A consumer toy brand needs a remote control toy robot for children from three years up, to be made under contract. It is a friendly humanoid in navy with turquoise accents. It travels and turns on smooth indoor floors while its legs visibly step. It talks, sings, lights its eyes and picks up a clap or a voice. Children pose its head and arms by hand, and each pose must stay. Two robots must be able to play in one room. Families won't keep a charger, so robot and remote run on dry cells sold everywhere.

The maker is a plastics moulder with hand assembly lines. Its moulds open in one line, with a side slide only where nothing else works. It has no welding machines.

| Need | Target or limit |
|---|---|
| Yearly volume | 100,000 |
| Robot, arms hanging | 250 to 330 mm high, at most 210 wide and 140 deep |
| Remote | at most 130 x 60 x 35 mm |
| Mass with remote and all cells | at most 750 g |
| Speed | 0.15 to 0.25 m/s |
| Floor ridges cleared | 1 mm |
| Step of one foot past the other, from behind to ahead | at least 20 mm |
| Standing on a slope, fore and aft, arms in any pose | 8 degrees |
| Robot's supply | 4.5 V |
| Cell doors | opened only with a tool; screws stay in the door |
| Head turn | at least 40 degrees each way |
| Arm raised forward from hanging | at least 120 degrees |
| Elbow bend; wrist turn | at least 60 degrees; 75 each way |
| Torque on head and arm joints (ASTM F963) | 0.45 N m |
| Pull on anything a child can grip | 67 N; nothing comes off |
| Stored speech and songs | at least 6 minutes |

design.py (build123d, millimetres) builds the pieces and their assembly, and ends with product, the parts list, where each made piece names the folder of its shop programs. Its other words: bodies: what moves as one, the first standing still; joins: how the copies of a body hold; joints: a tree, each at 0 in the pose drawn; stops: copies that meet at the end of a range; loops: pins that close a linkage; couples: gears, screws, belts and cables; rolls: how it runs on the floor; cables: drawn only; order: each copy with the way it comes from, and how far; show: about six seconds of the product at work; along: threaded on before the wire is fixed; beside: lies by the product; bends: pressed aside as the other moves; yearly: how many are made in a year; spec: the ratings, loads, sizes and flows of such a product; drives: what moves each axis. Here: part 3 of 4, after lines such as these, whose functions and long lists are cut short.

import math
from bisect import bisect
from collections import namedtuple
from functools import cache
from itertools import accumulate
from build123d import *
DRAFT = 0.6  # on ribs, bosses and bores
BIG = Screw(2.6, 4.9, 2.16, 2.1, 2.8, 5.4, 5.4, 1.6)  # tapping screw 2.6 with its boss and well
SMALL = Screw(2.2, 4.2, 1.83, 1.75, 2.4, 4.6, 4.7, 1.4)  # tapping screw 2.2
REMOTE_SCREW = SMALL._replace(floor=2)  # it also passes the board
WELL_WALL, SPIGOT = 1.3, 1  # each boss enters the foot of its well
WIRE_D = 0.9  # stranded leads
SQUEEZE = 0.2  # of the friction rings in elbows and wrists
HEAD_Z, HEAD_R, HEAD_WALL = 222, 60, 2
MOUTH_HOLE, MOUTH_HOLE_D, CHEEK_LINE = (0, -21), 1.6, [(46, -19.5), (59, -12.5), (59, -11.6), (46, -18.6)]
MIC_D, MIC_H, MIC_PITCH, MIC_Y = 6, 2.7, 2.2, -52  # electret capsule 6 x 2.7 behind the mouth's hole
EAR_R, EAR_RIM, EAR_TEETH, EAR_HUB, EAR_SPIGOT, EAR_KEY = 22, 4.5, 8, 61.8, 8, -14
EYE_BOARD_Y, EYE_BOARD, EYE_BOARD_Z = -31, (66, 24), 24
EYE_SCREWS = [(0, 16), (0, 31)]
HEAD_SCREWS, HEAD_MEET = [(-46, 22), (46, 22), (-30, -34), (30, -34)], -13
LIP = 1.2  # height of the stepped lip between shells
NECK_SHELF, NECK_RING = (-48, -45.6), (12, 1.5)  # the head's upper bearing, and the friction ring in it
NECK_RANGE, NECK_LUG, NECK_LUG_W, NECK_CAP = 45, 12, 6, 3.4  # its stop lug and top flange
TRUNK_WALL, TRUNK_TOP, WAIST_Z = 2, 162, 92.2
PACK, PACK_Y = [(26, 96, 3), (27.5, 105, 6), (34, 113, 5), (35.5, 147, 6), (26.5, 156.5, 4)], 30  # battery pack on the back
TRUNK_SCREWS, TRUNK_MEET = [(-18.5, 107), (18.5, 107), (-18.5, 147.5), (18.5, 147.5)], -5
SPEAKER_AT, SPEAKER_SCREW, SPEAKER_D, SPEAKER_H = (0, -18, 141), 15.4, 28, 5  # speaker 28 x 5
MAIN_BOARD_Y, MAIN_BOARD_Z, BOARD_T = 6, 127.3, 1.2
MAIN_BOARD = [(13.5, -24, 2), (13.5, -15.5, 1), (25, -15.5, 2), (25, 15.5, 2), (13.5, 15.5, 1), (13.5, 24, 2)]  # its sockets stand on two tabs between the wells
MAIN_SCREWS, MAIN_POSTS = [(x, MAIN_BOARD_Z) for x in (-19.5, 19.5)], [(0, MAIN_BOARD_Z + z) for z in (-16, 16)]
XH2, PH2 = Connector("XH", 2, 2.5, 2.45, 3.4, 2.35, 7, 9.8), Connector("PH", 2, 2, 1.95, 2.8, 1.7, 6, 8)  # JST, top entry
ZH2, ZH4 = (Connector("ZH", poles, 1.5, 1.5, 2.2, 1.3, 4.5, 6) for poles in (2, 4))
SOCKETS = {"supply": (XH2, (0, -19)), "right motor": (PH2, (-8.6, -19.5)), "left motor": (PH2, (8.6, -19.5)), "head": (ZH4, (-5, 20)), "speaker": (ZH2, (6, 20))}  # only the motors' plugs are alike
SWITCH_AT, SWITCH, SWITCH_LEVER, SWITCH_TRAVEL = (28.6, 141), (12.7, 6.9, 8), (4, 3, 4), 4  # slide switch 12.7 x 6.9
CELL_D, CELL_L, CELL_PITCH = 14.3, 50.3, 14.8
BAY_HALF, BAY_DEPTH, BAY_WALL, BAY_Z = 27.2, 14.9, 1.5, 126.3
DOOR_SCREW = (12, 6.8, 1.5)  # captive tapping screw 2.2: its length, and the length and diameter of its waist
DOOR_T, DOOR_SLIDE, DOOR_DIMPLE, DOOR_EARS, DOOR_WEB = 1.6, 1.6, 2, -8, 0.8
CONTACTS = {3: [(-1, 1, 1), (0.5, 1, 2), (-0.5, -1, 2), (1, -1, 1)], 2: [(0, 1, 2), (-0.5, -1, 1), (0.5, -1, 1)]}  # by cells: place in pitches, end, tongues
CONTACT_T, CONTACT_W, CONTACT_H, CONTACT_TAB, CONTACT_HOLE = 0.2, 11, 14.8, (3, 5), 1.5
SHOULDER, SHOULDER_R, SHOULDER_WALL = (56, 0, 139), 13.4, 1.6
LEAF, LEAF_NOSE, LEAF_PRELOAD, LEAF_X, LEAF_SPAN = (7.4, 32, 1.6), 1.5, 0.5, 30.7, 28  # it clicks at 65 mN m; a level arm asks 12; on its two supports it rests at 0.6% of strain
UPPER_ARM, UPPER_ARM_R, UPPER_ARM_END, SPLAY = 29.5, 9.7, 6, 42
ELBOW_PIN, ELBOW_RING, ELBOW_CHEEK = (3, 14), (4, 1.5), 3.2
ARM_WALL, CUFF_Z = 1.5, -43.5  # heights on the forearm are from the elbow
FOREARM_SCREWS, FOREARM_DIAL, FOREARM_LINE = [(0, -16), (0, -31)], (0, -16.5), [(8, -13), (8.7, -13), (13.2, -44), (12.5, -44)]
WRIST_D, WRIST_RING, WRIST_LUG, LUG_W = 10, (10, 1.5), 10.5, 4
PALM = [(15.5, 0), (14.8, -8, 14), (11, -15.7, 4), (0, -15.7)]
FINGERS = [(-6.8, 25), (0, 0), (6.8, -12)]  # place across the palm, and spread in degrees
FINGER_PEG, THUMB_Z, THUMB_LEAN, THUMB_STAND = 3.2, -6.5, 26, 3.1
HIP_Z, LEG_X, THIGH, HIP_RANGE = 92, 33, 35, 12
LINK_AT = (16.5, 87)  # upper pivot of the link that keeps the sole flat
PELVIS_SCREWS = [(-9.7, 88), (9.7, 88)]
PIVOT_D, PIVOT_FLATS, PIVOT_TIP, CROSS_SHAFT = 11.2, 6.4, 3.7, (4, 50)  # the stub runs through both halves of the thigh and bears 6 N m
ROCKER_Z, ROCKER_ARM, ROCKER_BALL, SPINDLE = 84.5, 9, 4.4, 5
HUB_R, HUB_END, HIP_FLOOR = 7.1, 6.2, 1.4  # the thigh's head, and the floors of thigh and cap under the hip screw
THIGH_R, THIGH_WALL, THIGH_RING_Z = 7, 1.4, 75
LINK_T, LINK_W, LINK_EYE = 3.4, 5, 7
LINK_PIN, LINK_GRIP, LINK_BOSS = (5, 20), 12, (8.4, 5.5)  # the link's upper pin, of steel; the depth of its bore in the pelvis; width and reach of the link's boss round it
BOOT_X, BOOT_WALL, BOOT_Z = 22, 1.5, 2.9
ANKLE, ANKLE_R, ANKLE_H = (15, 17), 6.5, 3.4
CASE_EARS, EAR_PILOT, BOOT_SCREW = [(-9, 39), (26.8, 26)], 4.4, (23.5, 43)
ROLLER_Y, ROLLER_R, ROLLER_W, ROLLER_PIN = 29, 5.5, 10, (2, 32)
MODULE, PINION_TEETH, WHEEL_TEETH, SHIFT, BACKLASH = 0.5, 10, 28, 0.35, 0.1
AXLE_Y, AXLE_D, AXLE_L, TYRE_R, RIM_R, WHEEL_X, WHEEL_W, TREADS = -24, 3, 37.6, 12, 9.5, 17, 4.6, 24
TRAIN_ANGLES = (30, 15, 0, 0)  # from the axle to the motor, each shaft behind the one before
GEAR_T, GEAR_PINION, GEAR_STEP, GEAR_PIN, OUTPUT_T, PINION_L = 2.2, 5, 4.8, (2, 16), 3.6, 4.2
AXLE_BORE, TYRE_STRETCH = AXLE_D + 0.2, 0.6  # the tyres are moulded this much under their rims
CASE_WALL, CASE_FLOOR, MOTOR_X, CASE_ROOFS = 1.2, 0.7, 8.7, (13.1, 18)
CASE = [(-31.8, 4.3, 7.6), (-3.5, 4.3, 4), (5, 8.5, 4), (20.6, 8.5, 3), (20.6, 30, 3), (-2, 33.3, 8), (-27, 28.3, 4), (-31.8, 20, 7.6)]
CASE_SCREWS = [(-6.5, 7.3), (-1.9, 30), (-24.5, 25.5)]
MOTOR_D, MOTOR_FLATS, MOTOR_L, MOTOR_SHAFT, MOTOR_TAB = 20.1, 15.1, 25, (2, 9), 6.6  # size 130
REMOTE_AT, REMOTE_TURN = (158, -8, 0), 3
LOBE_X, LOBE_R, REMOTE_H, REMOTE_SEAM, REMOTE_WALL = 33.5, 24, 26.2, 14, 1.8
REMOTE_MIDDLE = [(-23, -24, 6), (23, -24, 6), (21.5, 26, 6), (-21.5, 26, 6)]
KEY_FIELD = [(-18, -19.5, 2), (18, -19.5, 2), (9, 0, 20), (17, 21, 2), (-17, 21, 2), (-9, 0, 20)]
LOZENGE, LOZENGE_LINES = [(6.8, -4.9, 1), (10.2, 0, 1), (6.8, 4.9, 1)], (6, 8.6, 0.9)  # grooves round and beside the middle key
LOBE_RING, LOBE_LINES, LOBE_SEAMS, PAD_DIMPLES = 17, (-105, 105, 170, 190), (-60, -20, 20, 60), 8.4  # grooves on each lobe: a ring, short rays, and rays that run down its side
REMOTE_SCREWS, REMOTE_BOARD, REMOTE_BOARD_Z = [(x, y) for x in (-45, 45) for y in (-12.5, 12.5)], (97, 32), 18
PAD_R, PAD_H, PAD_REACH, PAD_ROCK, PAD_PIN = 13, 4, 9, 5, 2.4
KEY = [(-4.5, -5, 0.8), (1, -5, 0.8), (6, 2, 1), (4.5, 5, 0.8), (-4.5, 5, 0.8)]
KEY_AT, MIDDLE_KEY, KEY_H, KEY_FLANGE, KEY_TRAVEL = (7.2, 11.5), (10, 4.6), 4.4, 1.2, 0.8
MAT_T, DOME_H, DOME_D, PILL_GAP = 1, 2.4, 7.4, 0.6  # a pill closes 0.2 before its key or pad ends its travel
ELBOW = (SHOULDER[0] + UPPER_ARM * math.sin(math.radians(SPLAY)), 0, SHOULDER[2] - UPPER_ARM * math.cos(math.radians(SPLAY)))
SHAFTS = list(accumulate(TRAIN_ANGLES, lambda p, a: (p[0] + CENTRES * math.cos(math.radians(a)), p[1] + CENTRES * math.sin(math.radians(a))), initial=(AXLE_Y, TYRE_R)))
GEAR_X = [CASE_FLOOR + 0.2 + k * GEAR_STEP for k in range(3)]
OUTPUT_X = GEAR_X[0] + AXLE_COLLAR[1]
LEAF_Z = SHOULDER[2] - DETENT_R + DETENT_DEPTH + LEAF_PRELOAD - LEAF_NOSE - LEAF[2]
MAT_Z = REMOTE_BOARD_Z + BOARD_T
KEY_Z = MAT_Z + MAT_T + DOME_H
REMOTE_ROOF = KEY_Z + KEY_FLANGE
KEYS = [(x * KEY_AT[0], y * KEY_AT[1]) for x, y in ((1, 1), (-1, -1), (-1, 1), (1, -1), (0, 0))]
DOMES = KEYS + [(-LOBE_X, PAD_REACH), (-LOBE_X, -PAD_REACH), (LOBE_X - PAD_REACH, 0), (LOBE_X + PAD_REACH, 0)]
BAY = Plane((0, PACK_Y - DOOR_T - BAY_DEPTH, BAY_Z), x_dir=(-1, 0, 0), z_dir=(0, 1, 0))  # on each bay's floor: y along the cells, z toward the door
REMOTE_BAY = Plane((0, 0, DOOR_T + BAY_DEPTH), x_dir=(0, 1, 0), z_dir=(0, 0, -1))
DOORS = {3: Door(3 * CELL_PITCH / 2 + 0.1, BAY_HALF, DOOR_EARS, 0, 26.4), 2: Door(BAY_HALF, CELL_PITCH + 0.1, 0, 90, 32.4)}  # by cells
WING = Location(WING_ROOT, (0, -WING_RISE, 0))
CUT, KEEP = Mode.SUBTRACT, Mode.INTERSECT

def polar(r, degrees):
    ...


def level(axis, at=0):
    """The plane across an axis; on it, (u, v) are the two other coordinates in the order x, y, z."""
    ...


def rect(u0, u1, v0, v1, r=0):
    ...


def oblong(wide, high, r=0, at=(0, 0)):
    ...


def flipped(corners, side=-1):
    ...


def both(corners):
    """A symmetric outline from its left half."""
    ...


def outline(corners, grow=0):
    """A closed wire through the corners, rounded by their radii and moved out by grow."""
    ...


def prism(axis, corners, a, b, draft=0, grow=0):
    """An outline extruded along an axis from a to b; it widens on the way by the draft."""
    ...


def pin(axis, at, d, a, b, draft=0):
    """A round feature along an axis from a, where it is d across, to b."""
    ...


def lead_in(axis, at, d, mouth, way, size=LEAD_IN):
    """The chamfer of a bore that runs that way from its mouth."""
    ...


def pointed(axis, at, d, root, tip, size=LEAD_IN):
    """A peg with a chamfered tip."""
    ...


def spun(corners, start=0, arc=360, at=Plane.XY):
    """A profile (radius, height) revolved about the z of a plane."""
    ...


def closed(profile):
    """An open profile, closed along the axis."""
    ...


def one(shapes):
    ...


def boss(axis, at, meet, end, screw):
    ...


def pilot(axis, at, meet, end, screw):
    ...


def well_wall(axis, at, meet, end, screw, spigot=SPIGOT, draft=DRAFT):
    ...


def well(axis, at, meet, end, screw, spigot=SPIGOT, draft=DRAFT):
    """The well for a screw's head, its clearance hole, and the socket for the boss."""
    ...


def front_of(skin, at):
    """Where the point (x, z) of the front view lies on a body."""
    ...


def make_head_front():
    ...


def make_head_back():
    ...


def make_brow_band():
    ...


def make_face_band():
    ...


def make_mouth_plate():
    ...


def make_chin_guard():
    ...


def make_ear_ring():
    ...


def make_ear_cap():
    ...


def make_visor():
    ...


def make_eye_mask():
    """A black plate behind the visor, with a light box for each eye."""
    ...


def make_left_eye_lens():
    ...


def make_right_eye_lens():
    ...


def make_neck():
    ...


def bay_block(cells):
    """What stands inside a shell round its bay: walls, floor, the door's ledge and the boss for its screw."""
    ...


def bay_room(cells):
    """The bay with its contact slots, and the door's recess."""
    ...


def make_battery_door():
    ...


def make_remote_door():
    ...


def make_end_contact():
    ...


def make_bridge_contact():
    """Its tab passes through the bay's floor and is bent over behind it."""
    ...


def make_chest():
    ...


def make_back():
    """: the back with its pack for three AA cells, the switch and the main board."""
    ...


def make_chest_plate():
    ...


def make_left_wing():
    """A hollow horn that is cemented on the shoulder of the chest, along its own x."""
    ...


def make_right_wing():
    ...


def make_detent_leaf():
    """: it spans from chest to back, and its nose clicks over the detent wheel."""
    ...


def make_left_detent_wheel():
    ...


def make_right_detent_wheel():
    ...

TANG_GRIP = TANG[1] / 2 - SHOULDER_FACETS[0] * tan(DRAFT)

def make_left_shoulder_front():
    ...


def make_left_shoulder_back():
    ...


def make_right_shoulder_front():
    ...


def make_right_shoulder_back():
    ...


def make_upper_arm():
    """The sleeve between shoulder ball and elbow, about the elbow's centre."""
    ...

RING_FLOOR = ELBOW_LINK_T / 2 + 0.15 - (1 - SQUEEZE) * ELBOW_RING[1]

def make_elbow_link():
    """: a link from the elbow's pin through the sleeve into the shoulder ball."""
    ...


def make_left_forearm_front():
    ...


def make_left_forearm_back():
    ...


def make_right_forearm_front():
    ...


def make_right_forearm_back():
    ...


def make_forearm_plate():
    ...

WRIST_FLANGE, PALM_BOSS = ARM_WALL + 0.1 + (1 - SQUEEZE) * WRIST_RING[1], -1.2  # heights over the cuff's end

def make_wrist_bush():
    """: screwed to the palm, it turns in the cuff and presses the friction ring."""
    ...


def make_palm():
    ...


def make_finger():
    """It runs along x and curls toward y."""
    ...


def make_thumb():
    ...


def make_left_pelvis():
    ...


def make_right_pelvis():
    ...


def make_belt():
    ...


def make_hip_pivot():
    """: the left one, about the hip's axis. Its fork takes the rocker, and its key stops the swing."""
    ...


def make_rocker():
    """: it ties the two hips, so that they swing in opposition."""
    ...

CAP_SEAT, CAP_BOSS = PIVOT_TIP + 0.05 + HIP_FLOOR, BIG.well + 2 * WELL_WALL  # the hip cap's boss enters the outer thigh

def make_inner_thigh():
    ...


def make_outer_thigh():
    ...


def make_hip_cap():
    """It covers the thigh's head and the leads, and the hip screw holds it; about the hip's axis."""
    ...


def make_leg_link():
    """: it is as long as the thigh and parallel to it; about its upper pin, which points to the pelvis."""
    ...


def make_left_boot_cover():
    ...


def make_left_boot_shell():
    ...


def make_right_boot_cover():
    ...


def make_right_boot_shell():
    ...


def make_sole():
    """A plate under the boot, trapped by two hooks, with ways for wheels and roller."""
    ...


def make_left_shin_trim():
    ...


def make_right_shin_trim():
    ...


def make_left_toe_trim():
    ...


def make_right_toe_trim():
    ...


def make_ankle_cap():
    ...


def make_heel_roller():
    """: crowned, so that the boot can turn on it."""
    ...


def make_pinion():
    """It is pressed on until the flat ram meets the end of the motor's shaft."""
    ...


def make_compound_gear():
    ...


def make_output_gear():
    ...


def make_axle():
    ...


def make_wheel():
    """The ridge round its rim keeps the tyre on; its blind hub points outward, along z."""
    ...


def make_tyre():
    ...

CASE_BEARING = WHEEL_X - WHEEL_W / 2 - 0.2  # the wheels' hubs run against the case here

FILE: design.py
PIN_X = [-3, -1.8, 3]  # the foot of each gear's pin


@cache
def make_gear_case():
    """The tray that holds the motor and the gears' pins."""
    (my, mz), wall, end = SHAFTS[-1], CASE_WALL, MOTOR_X - MOTOR_L
    can = oblong(MOTOR_FLATS, MOTOR_D, 3.6, SHAFTS[-1])
    front, high = my - MOTOR_FLATS / 2 - wall - 0.25, MOTOR_D / 2 + wall + 0.25
    cradle = prism("x", [(front, mz - high, 5), (my + 12, mz - high), (my + 12, mz + high), (front, mz + high, 5)], MOTOR_X, 0, DRAFT)
    necks = [oblong(7.9, 11.8, 0, (CASE_EARS[0][0], CASE_EARS[0][1] - 5.9)), oblong(11.8, 7.9, 0, (CASE_EARS[1][0] - 5.9, CASE_EARS[1][1]))]
    seats = [pin("x", at, 4.4, x - 0.15, 0, DRAFT) for at, x in zip(SHAFTS[2:4], GEAR_X[1:])]
    ribs = [pin("x", at, 1.2, MOTOR_X - 1.5, end + 6) for at in [(my, mz + s * (MOTOR_D / 2 + 0.6)) for s in (-1, 1)] + [(my + s * (MOTOR_FLATS / 2 + 0.6), mz + t * 4.5) for s in (-1, 1) for t in (-1, 1)]]
    with BuildPart() as case:
        add([prism("x", CASE, -CASE_FLOOR, MOTOR_X, DRAFT, wall), prism("x", can, end - wall, 0, DRAFT, wall)])
        add([prism("x", CASE, MOTOR_X, 0, DRAFT, wall + 0.2) & prism("x", neck, MOTOR_X, 0) for neck in necks])  # the wall's draft turns round over each ear
        add(prism("x", CASE, CASE_FLOOR, MOTOR_X, DRAFT).cut(cradle, *[boss("x", at, MOTOR_X, 0, SMALL) for at in CASE_SCREWS]), mode=CUT)
        add(seats + [pin("x", SHAFTS[0], 5.8, -CASE_BEARING, 0, DRAFT)] + [pin("x", at, 4.6, x - 1.2, 0) for at, x in zip(SHAFTS[1:3], PIN_X)])
        with BuildSketch(Plane.YZ):  # the ears that the boot's screws clamp
            with Locations(*CASE_EARS):
                Circle(4)
            with Locations((CASE_EARS[0][0], CASE_EARS[0][1] - 4), (CASE_EARS[1][0] - 4, CASE_EARS[1][1])):
                Rectangle(7.9, 7.9)
            with Locations(*CASE_EARS):
                Circle(EAR_PILOT / 2 + 0.05, mode=CUT)
        extrude(amount=CASE_FLOOR, both=True)
        add(prism("x", can, end, MOTOR_X + 3, DRAFT).cut(*ribs), mode=CUT)
        add(prism("x", oblong(7, 2 * MOTOR_TAB + 3, 2, SHAFTS[-1]), end - 2, end + 1), mode=CUT)
        add(pin("x", SHAFTS[0], AXLE_BORE, 1, -CASE_BEARING - 1, DRAFT), mode=CUT)
        add([pin("x", at, GEAR_PIN[0] - 0.05, x, MOTOR_X + 3) for at, x in zip(SHAFTS[1:4], PIN_X)], mode=CUT)
        add([lead_in("x", SHAFTS[0], AXLE_BORE, CASE_FLOOR, -1, 0.2)] + [lead_in("x", at, GEAR_PIN[0] - 0.05, x - 0.15, -1, 0.3) for at, x in zip(SHAFTS[1:4], [CASE_FLOOR + 0.15] + GEAR_X[1:])], mode=CUT)
        add([pointed("x", at, SMALL.boss, MOTOR_X, MOTOR_X + SPIGOT, 0.3) for at in CASE_SCREWS])  # they locate the cover
        add([pilot("x", at, MOTOR_X + SPIGOT, 1, SMALL) for at in CASE_SCREWS], mode=CUT)
    return case.part


@cache
def make_gear_cover():
    (gy, gz), (my, mz), wall, (low, high) = SHAFTS[3], SHAFTS[4], CASE_WALL, CASE_ROOFS
    swept = MODULE * (WHEEL_TEETH / 2 + 1 - SHIFT) + 0.3
    hump = rect(gy - swept, my + 4.5, gz - swept, gz + swept, swept - 0.1)
    mouths = [GEAR_X[0] + GEAR_PINION + GEAR_T + 0.2, low, high]
    stay = pin("x", SHAFTS[1], 4.8, mouths[0], low + 1, DRAFT) - pin("x", SHAFTS[2], 2 * swept - 0.3, low + 1, MOTOR_X - 1, DRAFT)
    with BuildPart() as cover:
        add([prism("x", CASE, low + wall, MOTOR_X, DRAFT, wall), prism("x", hump, high + wall, low, DRAFT, wall), pin("x", SHAFTS[0], 5.8, low, CASE_BEARING)])
        add([pin("x", at, 4.4, x + GEAR_PIN[1] + 1, roof + 0.5, DRAFT) for at, x, roof in zip(SHAFTS[2:4], PIN_X[1:], CASE_ROOFS)])
        add([prism("x", CASE, low, MOTOR_X, DRAFT), prism("x", hump, high, low - 1, DRAFT)], mode=CUT)
        add([well_wall("x", at, MOTOR_X + SPIGOT, low + 0.5, SMALL) for at in CASE_SCREWS])
        add([stay, pin("x", SHAFTS[0], 5.8, MOTOR_X, low + 0.5, DRAFT)])
        add([pin("x", (my + 1, mz + s * 9), 2.4, MOTOR_X, low + 0.5, DRAFT) for s in (-1, 1)])  # they keep the motor down
        add(pin("x", SHAFTS[0], AXLE_BORE, MOTOR_X - 1, CASE_BEARING + 1, DRAFT), mode=CUT)
        add([pin("x", at, GEAR_PIN[0] + 0.1, 5, x + GEAR_PIN[1] + 0.2) for at, x in zip(SHAFTS[1:4], PIN_X)], mode=CUT)  # blind, so that no pin can walk out
        add([lead_in("x", SHAFTS[0], AXLE_BORE, MOTOR_X, 1)] + [lead_in("x", at, GEAR_PIN[0] + 0.1, x, 1, 0.3) for at, x in zip(SHAFTS[1:4], mouths)], mode=CUT)
        add([well("x", at, MOTOR_X + SPIGOT, CASE_BEARING + 1, SMALL) for at in CASE_SCREWS], mode=CUT)
    return cover.part


# ---------------------------------------------------------------- Remote


def lobe(end, edge, wall=0):
    r = LOBE_R - wall
    return spun([(0, REMOTE_SEAM), (r, REMOTE_SEAM), (r - 0.5, end, edge), (0, end)], 180)


def on_lobes(shape, angles=(0,)):
    """Copies on both lobes, with x pointing outward and then turned."""
    return [Pos(s * LOBE_X, 0) * Rot(0, 0, 90 - 90 * s + a) * shape for s in (-1, 1) for a in angles]


def lobe_seam(end, edge):
    """A groove that follows a lobe from its seam to the flat face at end."""
    way = math.copysign(1, end - REMOTE_SEAM)
    return prism("z", rect(LOBE_RING if way > 0 else LOBE_R - 3, LOBE_R + 1, -0.3, 0.3), REMOTE_SEAM, end + way, DRAFT) - lobe(end - way * 0.3, edge - 0.3, 0.3)


def remote_body(top, wall=0):
    """The two lobes and the block between them, above the seam or below it."""
    end, edge = ((REMOTE_ROOF if wall else REMOTE_H), 6 - wall) if top else (wall, 2.5 - wall)
    high = end - (1 if top and not wall else 0)
    block = prism("z", REMOTE_MIDDLE, REMOTE_SEAM, high, -2, -wall)
    block = block.fillet(min(edge, 4.5 - wall), block.edges().group_by(Axis.Z)[-top])
    return block.fuse(*on_lobes(lobe(end, edge, wall))).clean()


def remote_lip(outer, inner, tall):
    ring = lambda grow: one([prism("z", REMOTE_MIDDLE, REMOTE_SEAM, REMOTE_SEAM + tall, 0, grow)] + [pin("z", (s * LOBE_X, 0), 2 * (LOBE_R + grow), REMOTE_SEAM, REMOTE_SEAM + tall) for s in (-1, 1)])
    return ring(outer) - ring(inner)


def key_outline(k):
    """Keys 0 and 1 are one piece, 2 and 3 its mirror image, 4 is the middle key."""
    return oblong(*MIDDLE_KEY, 1) if k == 4 else flipped(KEY, 1 if k < 2 else -1)


def key_place(k, z=0):
    return Location((*KEYS[k], z), (0, 0, 180 * (KEYS[k][1] < 0)))


def pad_place(side, z=0):
    """The left pad rocks about x, the right one about y."""
    return Location((side * LOBE_X, 0, z), (0, 0, 45 + 45 * side))


@cache
def make_remote_top():
    field, (start, end, apart) = REMOTE_H - 0.4, LOZENGE_LINES
    grooves = on_lobes(prism("x", oblong(0.8, 2, 0, (0, REMOTE_H + 0.6)), LOBE_RING, LOBE_R), LOBE_LINES) + on_lobes(lobe_seam(REMOTE_H, 6), LOBE_SEAMS)
    grooves += on_lobes(spun(rect(LOBE_RING - 0.3, LOBE_RING + 0.3, REMOTE_H - 0.45, REMOTE_H + 1), 45))
    grooves += [prism("z", both(LOZENGE), field - 0.3, field + 1, 0, 0.3) - prism("z", both(LOZENGE), field - 1, field + 2, 0, -0.3)]
    grooves += [prism("z", flipped(rect(start, end, t * apart - 0.25, t * apart + 0.25), s), field - 0.3, field + 1) for s in (-1, 1) for t in (-1, 1)]
    guides = [pad_place(s) * prism("z", oblong(2.2, 1.2, 0, (t * (PAD_R + 1.9), u * (PAD_PIN / 2 + 0.7))), KEY_Z - 1.3, REMOTE_ROOF + 0.5) for s in (-1, 1) for t in (-1, 1) for u in (-1, 1)]
    with BuildPart() as top:
        add(remote_body(1))
        add(prism("z", KEY_FIELD, REMOTE_H - 1.5, field, -15))
        add(remote_body(1, REMOTE_WALL).cut(*[boss("z", at, MAT_Z, REMOTE_H, SMALL) for at in REMOTE_SCREWS]), mode=CUT)
        add(guides)  # they hold the pads' pins
        add([pin("z", (s * LOBE_X, 0), 2 * PAD_R + 0.8, KEY_Z, REMOTE_H + 1) for s in (-1, 1)], mode=CUT)
        add([pin("z", (s * LOBE_X, 0), 2 * PAD_R + 3.6, REMOTE_H - 0.6, REMOTE_H + 1, 30) for s in (-1, 1)] + grooves, mode=CUT)
        add([key_place(k) * prism("z", key_outline(k), KEY_Z, REMOTE_H + 1, 0, 0.2) for k in range(len(KEYS))], mode=CUT)
        add([pilot("z", at, MAT_Z, REMOTE_H - 1.5, SMALL) for at in REMOTE_SCREWS], mode=CUT)
        add(remote_lip(-0.8, -REMOTE_WALL - 0.4, LIP + 0.15), mode=CUT)
    return top.part


@cache
def make_remote_bottom():
    walls = [well_wall("z", at, REMOTE_BOARD_Z, 0.5, REMOTE_SCREW, 0) for at in REMOTE_SCREWS]
    with BuildPart() as bottom:
        add(remote_body(0))
        add(on_lobes(lobe_seam(0, 2.5), (LOBE_SEAMS[0], LOBE_SEAMS[-1])), mode=CUT)
        add(remote_body(0, REMOTE_WALL), mode=CUT)
        add(walls + [REMOTE_BAY * part for part in bay_block(2)])
        add(remote_lip(-0.95, -REMOTE_WALL, LIP))
        add(one([REMOTE_BAY * part for part in bay_room(2)]), mode=CUT)
        add([well("z", at, REMOTE_BOARD_Z, -1, REMOTE_SCREW, 0) for at in REMOTE_SCREWS], mode=CUT)
    return bottom.part


def key(k):
    with BuildPart() as cap:
        add(prism("z", key_outline(k), 0, KEY_FLANGE - 0.03, 0, 1))
        add(prism("z", key_outline(k), KEY_FLANGE - 0.1, KEY_H, -2))
        chamfer(cap.edges().group_by(Axis.Z)[-1], 0.4)
    return cap.part


def make_right_key():
    return key(0)


def make_left_key():
    return key(2)


def make_middle_key():
    return key(4)


@cache
def make_pad():
    """A dished rocker on two pins along its x; two plungers press the mat."""
    top = REMOTE_H + PAD_H - KEY_Z
    face = [(0, top - 1), (5.5, top - 1.2), (6.5, top - 1.5), (10, top), (11.2, top, 0.8), (PAD_R - 0.1, top - 2, 0.8), (PAD_R, 0)]
    room = [(0, top - 2.8), (7, top - 3), (10.3, top - 1.8), (PAD_R - 1.6, top - 2.8), (PAD_R - 1.5, 0)]
    with BuildPart() as pad:
        add(spun(closed(face), 45))
        add(spun(closed(room), 45), mode=CUT)
        add([pin("z", polar(PAD_DIMPLES, a), 1.2, top - 1.3, top + 1, 10) for a in (45, 135, 225, 315)], mode=CUT)
        add([pin("z", (0, s * PAD_REACH), 2.8, 0, top - 1.6, DRAFT) for s in (-1, 1)])
        add(spun(closed([(1.6, top - 2), (1.5, -DOME_H, 1.3)])))
        add([pin("x", (0, 0), PAD_PIN - 0.1, s * (PAD_R - 1.3), s * (PAD_R + 3)) for s in (-1, 1)])
    return pad.part


def contact_tabs():
    return [(-BAY_HALF + CONTACT_T / 2, s * CELL_PITCH / 2) for s in (-1, 1)]


@cache
def make_key_mat():
    """: nine domes, each with a conductive pill over a contact of the board."""
    top, r = MAT_T + DOME_H, DOME_D / 2
    dome = spun(closed([(2, top), (2.1, top - 0.7), (r, MAT_T - 0.1)]))
    room = spun(closed([(0, PILL_GAP), (1.4, PILL_GAP), (1.5, top - 1.1), (r - 0.7, MAT_T - 0.3), (r - 0.7, 0)]))
    with BuildPart() as mat:
        with BuildSketch():
            RectangleRounded(REMOTE_BOARD[0] - 2, REMOTE_BOARD[1], 1)
            with Locations(*[(x * 1.05, y * 1.17) for x, y in REMOTE_SCREWS]):
                RectangleRounded(9.3, 9.1, 2.3, mode=CUT)
            with Locations(*contact_tabs()):
                Circle(2.2, mode=CUT)
        extrude(amount=MAT_T)
        add([Pos(*at) * dome for at in DOMES])
        add([Pos(*at) * room for at in DOMES], mode=CUT)
    return mat.part


# ---------------------------------------------------------------- Boards


def board(corners, holes):
    with BuildPart() as card:
        with BuildSketch():
            add(Face(outline(corners)))
            for at, d in holes:
                with Locations(at):
                    Circle(d / 2, mode=CUT)
        extrude(amount=BOARD_T, dir=(0, 0, 1))
    return card.part


MAIN_HOLES = [((x, z - MAIN_BOARD_Z), SMALL.clear) for x, z in MAIN_SCREWS]
EYE_HOLES = [((x, z - EYE_BOARD_Z), SMALL.clear) for x, z in EYE_SCREWS]
REMOTE_HOLES = [(at, SMALL.clear) for at in REMOTE_SCREWS]
MAIN_OUTLINE, EYE_OUTLINE, REMOTE_OUTLINE, TAB_HOLE = both(MAIN_BOARD), oblong(*EYE_BOARD, 7), oblong(*REMOTE_BOARD, 3.4), 3.2


def make_main_board():
    return board(MAIN_OUTLINE, MAIN_HOLES)


def make_eye_board():
    return board(EYE_OUTLINE, EYE_HOLES)


def make_remote_board():
    return board(REMOTE_OUTLINE, REMOTE_HOLES + [(at, TAB_HOLE) for at in contact_tabs()])


# ---------------------------------------------------------------- Bought parts


@cache
def tapping_screw(size, long):
    r, head = size.d / 2, size.head / 2
    with BuildPart() as screw:
        add(spun(closed([(head * 0.67, size.high), (head, size.high * 0.58), (head, 0), (r, 0), (r, 0.8 * size.d - long), (0.2, -long)])))
        with BuildSketch(Plane.XY.offset(size.high)):
            Rectangle(size.d, 0.6)
            Rectangle(0.6, size.d)
        extrude(amount=-1, mode=CUT)
    return screw.part


def make_door_screw():
    long, waist, d = DOOR_SCREW
    with BuildPart() as screw:
        add(tapping_screw(SMALL, long))
        add(spun(rect(d / 2, SMALL.d, -waist, 0)), mode=CUT)
    return screw.part


@cache
def dowel(d, long):
    with BuildPart() as rod:
        Cylinder(d / 2, long, align=(Align.CENTER, Align.CENTER, Align.MIN))
        chamfer(rod.edges().filter_by(GeomType.CIRCLE), d / 10)
    return rod.part


def o_ring(bore, cord):
    with BuildPart() as ring:
        Torus((bore + cord) / 2, cord / 2)
    return ring.part


def make_cell():
    r, can = CELL_D / 2, CELL_L - 1.2
    with BuildPart() as cell:
        add(spun(closed([(2.55, CELL_L), (2.55, can), (r - 0.4, can), (r, can - 0.5), (r, 0.5), (r - 0.4, 0)])))
    return cell.part


def make_motor():
    with BuildPart() as motor:
        for less, top, long in ((0, 0, MOTOR_L - 5), (1, 5 - MOTOR_L, 5)):  # the can and its end cap
            with BuildSketch(Plane.XY.offset(top)):
                Circle((MOTOR_D - less) / 2)
                Rectangle(MOTOR_D + 1, MOTOR_FLATS - less, mode=KEEP)
            extrude(amount=-long)
        fillet(motor.faces().sort_by(Axis.Z)[-1].edges(), 0.9)
        add([pin("z", (0, 0), 6.1, 0, 1.6), pin("z", (0, 0), 6.1, -MOTOR_L, -MOTOR_L - 1.5)])
        add([prism("z", oblong(0.4, 2, 0, (s * MOTOR_TAB, 0)), -MOTOR_L, -MOTOR_L - 3) for s in (-1, 1)])
        add(pin("z", (0, 0), MOTOR_SHAFT[0] + 0.04, -2.6, 2), mode=CUT)
    return motor.part


def make_motor_shaft():
    with BuildPart() as shaft:
        add(pin("z", (0, 0), MOTOR_SHAFT[0], -2.5, MOTOR_SHAFT[1]))
        chamfer(shaft.edges().group_by(Axis.Z)[-1], 0.2)
    return shaft.part


def make_motor_capacitor():
    with BuildPart() as disc:
        Cylinder(2, 1.4)
        Cylinder(0.25, 2 * MOTOR_TAB - 0.4, rotation=(0, 90, 0))
    return disc.part

def make_speaker():
    r = SPEAKER_D / 2
    with BuildPart() as speaker:
        add(spun(closed([(0, -0.8), (4.9, -1.8), (r - 2.8, -0.4), (r - 2, -0.4), (r - 2, 0), (r, 0), (r, -1.1), (r - 2.3, -1.1), (11.4, -3.1), (6.75, -3.1), (6.75, -SPEAKER_H, 0.5)])))
        add(prism("z", oblong(5, 3.6, 0, (0, -8.9)), -3, -3.8))  # its terminals
    return speaker.part


def make_microphone():
    """Its cloth lies on z = 0 and its pads look along z."""
    with BuildPart() as capsule:
        add(spun(closed([(MIC_D / 2, MIC_H + 0.2, 0.25), (MIC_D / 2, 0.2, 0.25), (2.2, 0.2), (2.2, 0)])))
        add([pin("z", (s * MIC_PITCH / 2, 0), 1.3, MIC_H, MIC_H + 0.4) for s in (-1, 1)])
    return capsule.part


def make_switch():
    long, wide, high = SWITCH
    with BuildPart() as frame:
        Box(long, wide, high, align=(Align.CENTER, Align.CENTER, Align.MIN))
        with Locations((0, 0, high)):
            Box(SWITCH_LEVER[0] + SWITCH_TRAVEL + 0.2, SWITCH_LEVER[1] + 0.2, 2, mode=CUT)
        with GridLocations(4.7, 0, 3, 1):
            Box(1.2, 0.4, 3.2, align=(Align.CENTER, Align.CENTER, Align.MAX))
    return frame.part


def make_switch_lever():
    with BuildPart() as lever:
        with Locations((-SWITCH_TRAVEL / 2, 0, SWITCH[2] - 0.95)):
            Box(*SWITCH_LEVER[:2], SWITCH_LEVER[2] + 0.95, align=(Align.CENTER, Align.CENTER, Align.MIN))
    return lever.part


def housing(kind, less=0):
    half = (kind.poles - 1) * kind.pitch / 2 + kind.margin
    return rect(less - half, half - less, less - kind.front, kind.back - less)


@cache
def socket(kind):
    """A JST header; the slot keys its plug."""
    with BuildPart() as header:
        add(prism("z", housing(kind), 0, kind.high))
        add([prism("z", room, 0.3 * kind.high, kind.mated) for room in (housing(kind, 0.55), rect(-0.55, 0.55, 0, 3))], mode=CUT)
    return header.part


@cache
def plug(kind):
    with BuildPart() as shell:
        add([prism("z", housing(kind, 0.54), 0.3 * kind.high, kind.high + 0.5), prism("z", rect(-0.5, 0.5, 0, kind.back), 0.3 * kind.high + 0.2, kind.high)])
        add(prism("z", housing(kind, 0.05), kind.high + 0.05, kind.mated))
    return shell.part


# ---------------------------------------------------------------- Places

HANDS = (1, -1)  # left, right
HEAD = Pos(0, 0, HEAD_Z)
REMOTE = Location(REMOTE_AT, (0, 0, REMOTE_TURN))
MAIN = Location(Plane((0, MAIN_BOARD_Y, MAIN_BOARD_Z), x_dir=(1, 0, 0), z_dir=(0, -1, 0)))
EYES = Location(Plane((0, EYE_BOARD_Y + BOARD_T, HEAD_Z + EYE_BOARD_Z), x_dir=(1, 0, 0), z_dir=(0, -1, 0)))
POWER = Location(Plane((SWITCH_AT[0], PACK_Y - DOOR_T - 0.2 - SWITCH[2], SWITCH_AT[1]), x_dir=(0, 0, 1), z_dir=(0, 1, 0)))
PLUGS = {name: (kind, MAIN * Pos(*at, BOARD_T)) for name, (kind, at) in SOCKETS.items()} | {"eye board": (PH2, EYES * Rot(0, 180, 0))}
MIC = HEAD * Location(Plane((MOUTH_HOLE[0], MIC_Y, MOUTH_HOLE[1]), x_dir=(1, 0, 0), z_dir=(0, 1, 0)))
BAYS = {3: Location(BAY), 2: REMOTE * Location(REMOTE_BAY)}
MESH = list(accumulate(TRAIN_ANGLES, lambda turn, a: a + 180 + 180 / PINION_TEETH - (turn - a) * WHEEL_TEETH / PINION_TEETH, initial=0))  # each gear's turn, so that its teeth mesh


def on(axis, at, w, way=1):
    """At (u, v) and w along an axis, with z pointing that way along it."""
    plane = level(axis, w)
    return Location(Plane(plane.from_local_coords(at), x_dir=plane.x_dir, z_dir=(level(axis, 1).origin * way)))


def sided(s):
    return Rot(0, 0, 90 - 90 * s)


def shoulder(s):
    return Pos(s * SHOULDER[0], 0, SHOULDER[2])


def elbow(s):
    return Pos(s * ELBOW[0], 0, ELBOW[2])


def upper_arm(s):
    return elbow(s) * Rot(0, -s * SPLAY, 0)


def wrist(s):
    return elbow(s) * Pos(0, 0, CUFF_Z)


def boot(s):
    return Pos(s * LEG_X, 0, 0)


def shaft(s, k, x):
    return boot(s) * on("x", SHAFTS[k], x) * Rot(0, 0, MESH[k])


def door_place(cells):
    return BAYS[cells] * Pos(0, 0, BAY_DEPTH) * Rot(0, 0, DOORS[cells].turn)


def contact_places(count):
    return [BAYS[cells] * Location(Plane((u * CELL_PITCH, end * BAY_HALF, 0), x_dir=(end, 0, 0), z_dir=(0, -end, 0))) for cells in (3, 2) for u, end, tongues in CONTACTS[cells] if tongues == count]


def plug_places(kind):
    return [place for its, place in PLUGS.values() if its == kind]


def cell_places():
    return [BAYS[cells] * Pos((k - (cells - 1) / 2) * CELL_PITCH, 0, CELL_D / 2 + 0.05) * Rot(90 * (-1) ** (k + 1), 0, 0) * Pos(0, 0, -CELL_L / 2) for cells in (3, 2) for k in range(cells)]


if __name__ == "__main__":
    big, long, small = tapping_screw(BIG, 8), tapping_screw(BIG, 10), tapping_screw(SMALL, 6.5)
    cell, end_contact, bridge_contact, door_screw = make_cell(), make_end_contact(), make_bridge_contact(), make_door_screw()
    motor, motor_shaft, capacitor, elbow_ring, wrist_ring = make_motor(), make_motor_shaft(), make_motor_capacitor(), o_ring(*ELBOW_RING), o_ring(*WRIST_RING)
    right_toe_trim, right_key, left_key = make_right_toe_trim(), make_right_key(), make_left_key()
    palm_front = front_of(spun(closed(PALM)), (0, THUMB_Z)).Y
    assembly = Compound(children=[
        Pos() * make_back(),  # Back-1
        Pos() * make_chest(),  # Chest-1
        Pos() * make_chest_plate(),  # Chest plate-1
        *[on("y", at, TRUNK_MEET + BIG.floor) * big for at in TRUNK_SCREWS],  # Trunk screw
        WING * make_left_wing(),  # Left wing-1
        sided(-1) * WING * make_right_wing(),  # Right wing-1
        *[Pos(s * LEAF_X, 0, LEAF_Z) * make_detent_leaf() for s in HANDS],  # Detent leaf
        door_place(3) * make_battery_door(),  # Battery door-1
        *[door_place(n) * Pos(DOORS[n].screw, DOORS[n].ears, SMALL.floor - DOOR_DIMPLE) * door_screw for n in (3, 2)],  # Door screw
        *[place * end_contact for place in contact_places(1)],  # End contact
        *[place * bridge_contact for place in contact_places(2)],  # Bridge contact
        *[place * cell for place in cell_places()],  # Cell
        POWER * make_switch(),  # Switch-1
        POWER * make_switch_lever(),  # Switch lever-1
        MAIN * make_main_board(),  # Main board-1
        *[place * socket(PH2) for place in plug_places(PH2)],  # Socket
        *[place * plug(PH2) for place in plug_places(PH2)],  # Plug
        *[place * socket(XH2) for place in plug_places(XH2)],  # Supply socket
        *[place * plug(XH2) for place in plug_places(XH2)],  # Supply plug
        *[place * socket(ZH4) for place in plug_places(ZH4)],  # Head socket
        *[place * plug(ZH4) for place in plug_places(ZH4)],  # Head plug
        *[place * socket(ZH2) for place in plug_places(ZH2)],  # Speaker socket
        *[place * plug(ZH2) for place in plug_places(ZH2)],  # Speaker plug
        *[MAIN * Pos(*at, BOARD_T) * small for at, _ in MAIN_HOLES],  # Board screw
        on("y", SPEAKER_AT[::2], SPEAKER_AT[1], -1) * make_speaker(),  # Speaker-1
        *[on("y", (s * SPEAKER_SCREW, SPEAKER_AT[2]), SPEAKER_AT[1] + 1.1) * small for s in HANDS],  # Speaker screw
        HEAD * make_neck(),  # Neck-1
        HEAD * Pos(0, 0, sum(NECK_SHELF) / 2) * o_ring(*NECK_RING),  # Neck ring-1
        HEAD * make_head_front(),  # Head front-1
        HEAD * make_head_back(),  # Head back-1
        *[HEAD * on("y", at, HEAD_MEET + BIG.floor) * big for at in HEAD_SCREWS],  # Head screw
        HEAD * make_brow_band(),  # Brow band-1
        HEAD * make_face_band(),  # Face band-1
        HEAD * make_mouth_plate(),  # Mouth plate-1
        MIC * make_microphone(),  # Microphone-1
        HEAD * make_chin_guard(),  # Chin guard-1
        *[HEAD * sided(s) * make_ear_ring() for s in HANDS],  # Ear ring
        *[HEAD * on("x", (0, 0), s * EAR_HUB, s) * make_ear_cap() for s in HANDS],  # Ear cap
        HEAD * make_visor(),  # Visor-1
        HEAD * make_eye_mask(),  # Eye mask-1
        HEAD * make_left_eye_lens(),  # Left eye lens-1
        HEAD * make_right_eye_lens(),  # Right eye lens-1
        EYES * make_eye_board(),  # Eye board-1
        *[HEAD * on("y", at, EYE_BOARD_Y + BOARD_T) * small for at in EYE_SCREWS],  # Eye screw
        shoulder(1) * Rot(0, 90, 0) * make_left_detent_wheel(),  # Left detent wheel-1
        shoulder(-1) * Rot(0, -90, 0) * make_right_detent_wheel(),  # Right detent wheel-1
        shoulder(1) * make_left_shoulder_front(),  # Left shoulder front-1
        shoulder(1) * make_left_shoulder_back(),  # Left shoulder back-1
        shoulder(-1) * make_right_shoulder_front(),  # Right shoulder front-1
        shoulder(-1) * make_right_shoulder_back(),  # Right shoulder back-1
        *[shoulder(s) * on("y", (0, 0), TANG_GRIP + BIG.floor) * tapping_screw(BIG, 14) for s in HANDS],  # Shoulder screw
        *[upper_arm(s) * make_upper_arm() for s in HANDS],  # Upper arm
        *[upper_arm(s) * make_elbow_link() for s in HANDS],  # Elbow link
        *[upper_arm(s) * on("x", (0, 0), -ELBOW_PIN[1] / 2) * dowel(*ELBOW_PIN) for s in HANDS],  # Elbow pin
        *[upper_arm(s) * on("x", (0, 0), RING_FLOOR + (1 - SQUEEZE) * ELBOW_RING[1] / 2) * elbow_ring for s in HANDS],  # Elbow ring
        elbow(1) * make_left_forearm_front(),  # Left forearm front-1
        elbow(1) * make_left_forearm_back(),  # Left forearm back-1
        elbow(-1) * make_right_forearm_front(),  # Right forearm front-1
        elbow(-1) * make_right_forearm_back(),  # Right forearm back-1
        *[elbow(s) * on("y", at, SMALL.floor) * small for s in HANDS for at in FOREARM_SCREWS],  # Forearm screw
        *[elbow(s) * make_forearm_plate() for s in HANDS],  # Forearm plate
        *[wrist(s) * make_wrist_bush() for s in HANDS],  # Wrist bush
        *[wrist(s) * Pos(0, 0, WRIST_FLANGE - (1 - SQUEEZE) * WRIST_RING[1] / 2) * wrist_ring for s in HANDS],  # Wrist ring
        *[wrist(s) * Pos(0, 0, PALM_BOSS + BIG.floor) * big for s in HANDS],  # Wrist screw
        *[wrist(s) * make_palm() for s in HANDS],  # Palm
        *[wrist(s) * Pos(0, y, PALM[-1][1]) * Rot(0, 0, s * (90 + spread)) * Rot(0, 90, 0) * make_finger() for s in HANDS for y, spread in FINGERS],  # Finger
        *[wrist(s) * on("y", (0, THUMB_Z), palm_front - THUMB_STAND, -1) * Rot(0, 0, -90 - s * THUMB_LEAN) * make_thumb() for s in HANDS],  # Thumb
        Pos() * make_left_pelvis(),  # Left pelvis-1
        Pos() * make_right_pelvis(),  # Right pelvis-1
        *[on("x", at, SMALL.floor) * small for at in PELVIS_SCREWS],  # Pelvis screw
        Pos() * make_belt(),  # Belt-1
        on("x", (0, HIP_Z), -CROSS_SHAFT[1] / 2) * dowel(*CROSS_SHAFT),  # Cross shaft-1
        Pos(0, 0, ROCKER_Z) * make_rocker(),  # Rocker-1
        *[Pos(0, 0, HIP_Z) * sided(s) * make_hip_pivot() for s in HANDS],  # Hip pivot
        *[boot(s) * sided(s) * make_inner_thigh() for s in HANDS],  # Inner thigh
        *[boot(s) * sided(s) * make_outer_thigh() for s in HANDS],  # Outer thigh
        *[boot(s) * on("x", (0, THIGH_RING_Z), -s * SMALL.floor, -s) * small for s in HANDS],  # Thigh screw
        *[on("x", (0, HIP_Z), s * (LEG_X + CAP_SEAT + HIP_FLOOR), s) * long for s in HANDS],  # Hip screw
        *[boot(s) * Pos(0, 0, HIP_Z) * sided(s) * make_hip_cap() for s in HANDS],  # Hip cap
        *[boot(s) * Pos(0, *LINK_AT) * sided(s) * make_leg_link() for s in HANDS],  # Leg link
        *[boot(s) * on("x", LINK_AT, s * (LINK_T / 2 - 1), -s) * dowel(*LINK_PIN) for s in HANDS],  # Link pin
        boot(1) * make_left_boot_shell(),  # Left boot shell-1
        boot(1) * make_left_boot_cover(),  # Left boot cover-1
        boot(-1) * make_right_boot_shell(),  # Right boot shell-1
        boot(-1) * make_right_boot_cover(),  # Right boot cover-1
        *[boot(s) * on("x", at, s * (meet + BIG.floor), s) * long for s in HANDS for at, meet in [*[(ear, CASE_FLOOR) for ear in CASE_EARS], (BOOT_SCREW, 0)]],  # Boot screw
        *[boot(s) * make_sole() for s in HANDS],  # Sole
        boot(1) * make_left_shin_trim(),  # Left shin trim-1
        boot(-1) * make_right_shin_trim(),  # Right shin trim-1
        *[boot(s) * make_left_toe_trim() for s in HANDS],  # Left toe trim
        *[boot(s) * right_toe_trim for s in HANDS],  # Right toe trim
        *[boot(s) * on("x", ANKLE, t * BOOT_X, t) * make_ankle_cap() for s in HANDS for t in HANDS],  # Ankle cap
        *[boot(s) * on("x", (ROLLER_Y, ROLLER_R), 0) * make_heel_roller() for s in HANDS],  # Heel roller
        *[boot(s) * on("x", (ROLLER_Y, ROLLER_R), -ROLLER_PIN[1] / 2) * dowel(*ROLLER_PIN) for s in HANDS],  # Roller pin
        *[boot(s) * make_gear_case() for s in HANDS],  # Gear case
        *[boot(s) * make_gear_cover() for s in HANDS],  # Gear cover
        *[boot(s) * on("x", at, MOTOR_X + SPIGOT + SMALL.floor) * small for s in HANDS for at in CASE_SCREWS],  # Case screw
        *[boot(s) * on("x", SHAFTS[4], MOTOR_X) * Rot(0, 0, 90) * motor for s in HANDS],  # Motor
        *[shaft(s, 4, MOTOR_X) * motor_shaft for s in HANDS],  # Motor shaft
        *[boot(s) * on("x", SHAFTS[4], MOTOR_X - MOTOR_L - 2.3) * Rot(0, 0, 90) * capacitor for s in HANDS],  # Motor capacitor
        *[shaft(s, 4, MOTOR_X + MOTOR_SHAFT[1] - PINION_L) * make_pinion() for s in HANDS],  # Pinion
        *[boot(s) * on("x", SHAFTS[k + 1], x) * dowel(*GEAR_PIN) for s in HANDS for k, x in enumerate(PIN_X)],  # Gear pin
        *[shaft(s, k + 1, x) * make_compound_gear() for s in HANDS for k, x in enumerate(GEAR_X)],  # Compound gear
        *[shaft(s, 0, OUTPUT_X) * make_output_gear() for s in HANDS],  # Output gear
        *[shaft(s, 0, 0) * make_axle() for s in HANDS],  # Axle
        *[shaft(s, 0, t * WHEEL_X) * Rot(90 - 90 * t, 0, 0) * make_wheel() for s in HANDS for t in HANDS],  # Wheel
        *[shaft(s, 0, t * WHEEL_X) * make_tyre() for s in HANDS for t in HANDS],  # Tyre
        REMOTE * make_remote_bottom(),  # Remote bottom-1
        REMOTE * make_remote_top(),  # Remote top-1
        door_place(2) * make_remote_door(),  # Remote door-1
        *[REMOTE * on("z", at, REMOTE_BOARD_Z - REMOTE_SCREW.floor, -1) * tapping_screw(SMALL, 8) for at in REMOTE_SCREWS],  # Remote screw
        REMOTE * Pos(0, 0, MAT_Z) * Rot(180, 0, 0) * make_remote_board(),  # Remote board-1
        REMOTE * Pos(0, 0, MAT_Z) * make_key_mat(),  # Key mat-1
        *[REMOTE * key_place(k, KEY_Z) * right_key for k in (0, 1)],  # Right key
        *[REMOTE * key_place(k, KEY_Z) * left_key for k in (2, 3)],  # Left key
        REMOTE * key_place(4, KEY_Z) * make_middle_key(),  # Middle key-1
        *[REMOTE * pad_place(s, KEY_Z) * make_pad() for s in (-1, 1)],  # Pad
    ])


# ---------------------------------------------------------------- Product

NAVY, TEAL, BLUE, SILVER, WHITE, BLACK = (f"#{colour} plastic" for colour in ("26345e", "3fd0cc", "35508c", "b9bcc2", "eeeeea", "0b0c14"))
MOULDED = [  # material, finish, pieces
    ("ABS", NAVY, "Back, Chest, Left wing, Right wing, Battery door, Neck, Head front, Head back, Ear cap, Left shoulder front, Left shoulder back, Right shoulder front, Right shoulder back, "
                  "Left forearm front, Left forearm back, Right forearm front, Right forearm back, Palm, Left pelvis, Right pelvis, Inner thigh, Outer thigh, "
                  "Left boot shell, Left boot cover, Right boot shell, Right boot cover"),
    ("ABS", TEAL, "Chest plate, Brow band, Face band, Mouth plate, Chin guard, Ear ring, Upper arm, Forearm plate, Belt, Hip cap, Left shin trim, Right shin trim, "
                  "Left toe trim, Right toe trim, Ankle cap"),
    ("ABS", BLACK, "Eye mask, Sole"),
    ("ABS", BLUE, "Remote bottom, Remote top, Remote door"),
    ("ABS", SILVER, "Right key, Left key, Middle key, Pad"),
    ("PVC", TEAL, "Finger, Thumb"),  # a soft grade without phthalates, which bends under a knock
    ("PC", "clear", "Visor"),
    ("PS", "#4fc8ff plastic", "Left eye lens, Right eye lens"),
    ("acetal (POM)", WHITE, "Detent leaf, Left detent wheel, Right detent wheel, Wrist bush, Hip pivot, Rocker, Pinion, Compound gear, Output gear, Heel roller, Gear case, Gear cover, Wheel"),
    ("acetal (POM)", NAVY, "Elbow link, Leg link"),
    ("TPE", "black rubber", "Tyre"),
    ("silicone", "grey rubber", "Key mat"),  # its pills are printed with carbon ink after moulding
]
OTHERS = [("spring steel", "nickel", "End contact, Bridge contact"), ("cold-heading steel C10C", "nickel", "Axle"), ("FR4", "green plastic", "Main board, Eye board, Remote board")]
STANDARD = {
    "TAPPING 2.6x8": "Trunk screw, Head screw, Wrist screw",
    "TAPPING 2.6x10": "Boot screw, Hip screw", "TAPPING 2.6x14": "Shoulder screw", "TAPPING 2.2x8": "Remote screw",
    "TAPPING 2.2x6.5": "Board screw, Speaker screw, Eye screw, Forearm screw, Pelvis screw, Thigh screw, Case screw",
    "ISO2338 3x14": "Elbow pin", "ISO2338 4x50": "Cross shaft", "ISO2338 5x20": "Link pin", "ISO2338 2x32": "Roller pin", "ISO2338 2x16": "Gear pin",
    "ORING 12x1.5": "Neck ring", "ORING 10x1.5": "Wrist ring",  # 50 Shore A, greased: about 30 mN m each
    "ORING 4x1.5": "Elbow ring",  # 70 Shore A, dry: about 45 mN m, where the forearm asks 7
}
MOTOR, SLIDE_SWITCH = "small brushed DC motor 130, 3.7 V, 13000 rpm, knurled shaft", "slide switch SPDT 12.7 x 6.9, 4 mm travel, lever 4, 3 A"
UNITS = {  # what is bought, material, finish, grams
    "Motor": (MOTOR, "steel", "zinc steel", 16.6),
    "Motor shaft": (MOTOR, "steel", "steel", 0.27),
    "Motor capacitor": ("ceramic disc capacitor 100 nF 50 V", "ceramic", "#c98a3a plastic", 0.1),
    "Switch": (SLIDE_SWITCH, "steel", "zinc steel", 1.5),
    "Switch lever": (SLIDE_SWITCH, "PA6", BLACK, 0.1),
    "Speaker": ("mylar toy loudspeaker D28 with solder tags, 8 ohm, 0.5 W", "steel", "zinc steel", 5.5),
    "Cell": ("AA alkaline cell LR6, 1.5 V", "steel", "#c9a23c paint", 23),
    "Microphone": ("toy electret microphone D6 with solder tags, 2 V, 0.5 mA", "aluminium", "aluminium", 0.25),
    "Door screw": ("captive pan-head tapping screw 2.2 x 12 for battery doors, waisted shank", "steel", "zinc steel", 0.35),
    "Supply socket": ("JST XH socket B2B-XH-A, 2 poles, 3 A", "PA6", WHITE, 0.25),
    "Supply plug": ("JST XH plug XHP-2, 2 poles, 3 A", "PA6", WHITE, 0.2),
    "Head socket": ("JST ZH socket B4B-ZR, 4 poles, 1 A", "PA6", WHITE, 0.12),
    "Head plug": ("JST ZH plug ZHR-4, 4 poles, 1 A", "PA6", WHITE, 0.08),
    "Speaker socket": ("JST ZH socket B2B-ZR, 2 poles, 1 A", "PA6", WHITE, 0.07),
    "Speaker plug": ("JST ZH plug ZHR-2, 2 poles, 1 A", "PA6", WHITE, 0.05),
    "Socket": ("JST PH socket B2B-PH-K, 2 poles, 2 A", "PA6", WHITE, 0.15),
    "Plug": ("JST PH plug PHR-2, 2 poles, 2 A", "PA6", WHITE, 0.1),
}
pieces = {name: {"folder": name.lower().replace(" ", "_"), "material": material, "finish": finish} for material, finish, names in MOULDED + OTHERS for name in names.split(", ")}
pieces |= {name: {"bought": part} for part, names in STANDARD.items() for name in names.split(", ")}
pieces |= {name: dict(zip(("bought", "material", "finish", "grams"), unit)) for name, unit in UNITS.items()}
for name in ("Detent leaf", "End contact", "Bridge contact"):
    pieces[name]["flexible"] = True
pieces["Bridge contact"]["set"] = True
pieces["Door screw"]["threads"] = [{"male": True, "d": SMALL.d, "pitch": -1, "from": [0, 0, -DOOR_SCREW[1]], "to": [0, 0, -DOOR_SCREW[0]]}]

X, Y, Z = Vector(1, 0, 0), Vector(0, 1, 0), Vector(0, 0, 1)
SIDES = [("left", 1, 1), ("right", -1, 2)]  # name, sign of x, number of the copy


def copies(name, count, k=1):
    """The k-th set of so many copies."""
    return [f"{name}-{(k - 1) * count + i + 1}" for i in range(count)]


def each(names, k=1):
    return [f"{name}-{k}" for name in names.split(", ")]


def point(place, *at):
    return [round(v, 3) for v in (place * Pos(*at)).position]


def way(place, direction):
    return [round(v, 5) for v in (place * Pos(direction)).position - place.position]


def hinge(name, on, moves, at, axis, span=None, **more):
    return {"name": name, "type": "hinge", "on": on, "moves": moves, "at": list(at), "axis": list(axis), **({"range": list(span)} if span else {}), **more}


def put(what, source=None, travel=40):
    return {"put": what if isinstance(what, list) else [what], **({"from": list(source), "travel": travel} if source else {})}


def led(what, *moves):
    return {"put": [what], "path": [list(move) for move in moves]}


def group(name, *steps):
    return {"group": name, "steps": list(steps)}


def slid_door(copy, cells):
    place = door_place(cells)
    return led(copy, way(place, X * DOOR_SLIDE), way(place, Z * 15))


def wire(colour, first, last, *stops):
    """A lead through stops (body, x, y, z), which leaves along first and arrives along last."""
    points = [Vector(stop[1:]) for stop in stops]
    ways = [first, *[((b - a).normalized() + (c - b).normalized()).normalized() for a, b, c in zip(points, points[1:], points[2:])], last]
    return {"d": WIRE_D, "finish": f"{colour} plastic", "through": [[stop[0], list(p), [round(v, 3) for v in w]] for stop, p, w in zip(stops, points, ways)]}


def pole(name, k, body="trunk"):
    """Where a lead leaves its plug, so many half pitches from the middle."""
    kind, place = PLUGS[name]
    return (body, *point(place, k * kind.pitch / 2, 0, kind.mated))


def through_neck(k):
    return [("trunk", 0.7 * k - 4, -5.5, 151), ("trunk", 0.6 * k, -1, TRUNK_TOP - 4), ("trunk", 0.6 * k, 0, HEAD_Z + NECK_SHELF[1] + 5)]


FACE_TRIMS = each("Brow band, Face band, Mouth plate, Chin guard")
LENSES = each("Left eye lens, Right eye lens")
MAIN_SOCKETS, MAIN_PLUGS = (copies(part.capitalize(), 2) + each(f"Supply {part}, Head {part}, Speaker {part}") for part in ("socket", "plug"))
KEY_CAPS = copies("Right key", 2) + copies("Left key", 2) + ["Middle key-1"]

bodies = {
    "trunk": each("Back, Chest, Left pelvis, Right pelvis, Neck"),
    "head": each("Head front, Head back, Visor, Eye mask, Eye board, Microphone") + each("Socket, Plug", 3) + FACE_TRIMS + LENSES + copies("Head screw", 4) + copies("Ear ring", 2) + copies("Ear cap", 2) + copies("Eye screw", 2),
    "rocker": ["Rocker-1"],
    "switch lever": ["Switch lever-1"],
    **{f"key {k + 1}": [cap] for k, cap in enumerate(KEY_CAPS)},
    "drive pad": ["Pad-1"],
    "turn pad": ["Pad-2"],
}
joins = [[part, "Head front-1", "glue"] for part in FACE_TRIMS + each("Visor, Eye mask") + copies("Ear ring", 2)] + [[lens, "Eye mask-1", "glue"] for lens in LENSES]
joins += [["Chest plate-1", "Chest-1", "glue"], ["Belt-1", "Left pelvis-1", "glue"]]  # solvent cement; the belt makes the closed pelvis one spare part
joins += [["Switch-1", "Back-1", "glue"], ["Microphone-1", "Head front-1", "glue"]]  # hot-melt in their pockets
joins += [[contact, bay, "stake"] for contact, bay in zip(copies("Bridge contact", 3), each("Back, Back, Remote bottom"))]  # by the bent tab
joins += [[header, "Main board-1", "solder"] for header in MAIN_SOCKETS] + [["Socket-3", "Eye board-1", "solder"]]
joins += [[*pair, "press"] for pair in zip(MAIN_PLUGS + ["Plug-3"], MAIN_SOCKETS + ["Socket-3"])]
joins += [[contact, "Remote board-1", "solder"] for contact in copies("End contact", 2, 2)]
joints = [
    hinge("neck", "trunk", "head", (0, 0, TRUNK_TOP), Z, (-NECK_RANGE, NECK_RANGE), holds_by=["Neck ring-1", "Head back-1"]),
    hinge("rocker", "trunk", "rocker", (0, 0, ROCKER_Z), Z),
    {"name": "power", "type": "slide", "on": "trunk", "moves": "switch lever", "at": point(POWER, 0, 0, SWITCH[2]), "axis": list(Z), "range": [0, SWITCH_TRAVEL], "holds_by": ["Switch lever-1", "Switch-1"]},
    *[{"name": f"key {k + 1}", "type": "slide", "on": "trunk", "moves": f"key {k + 1}", "at": point(REMOTE, *at, KEY_Z), "axis": list(-Z), "range": [0, KEY_TRAVEL]} for k, at in enumerate(KEYS)],
    *[hinge(name, "trunk", name, point(REMOTE, s * LOBE_X, 0, KEY_Z), way(REMOTE * pad_place(s), X), (-PAD_ROCK, PAD_ROCK)) for name, s in (("drive pad", -1), ("turn pad", 1))],
]
stops = [{"joint": "neck", "at": s * NECK_RANGE, "between": ["Head back-1", "Neck-1"]} for s in HANDS]
bends = [["Key mat-1", cap] for cap in KEY_CAPS + copies("Pad", 2)]
loops, couples, drives, order, motor_leads = [], [], [], [], []
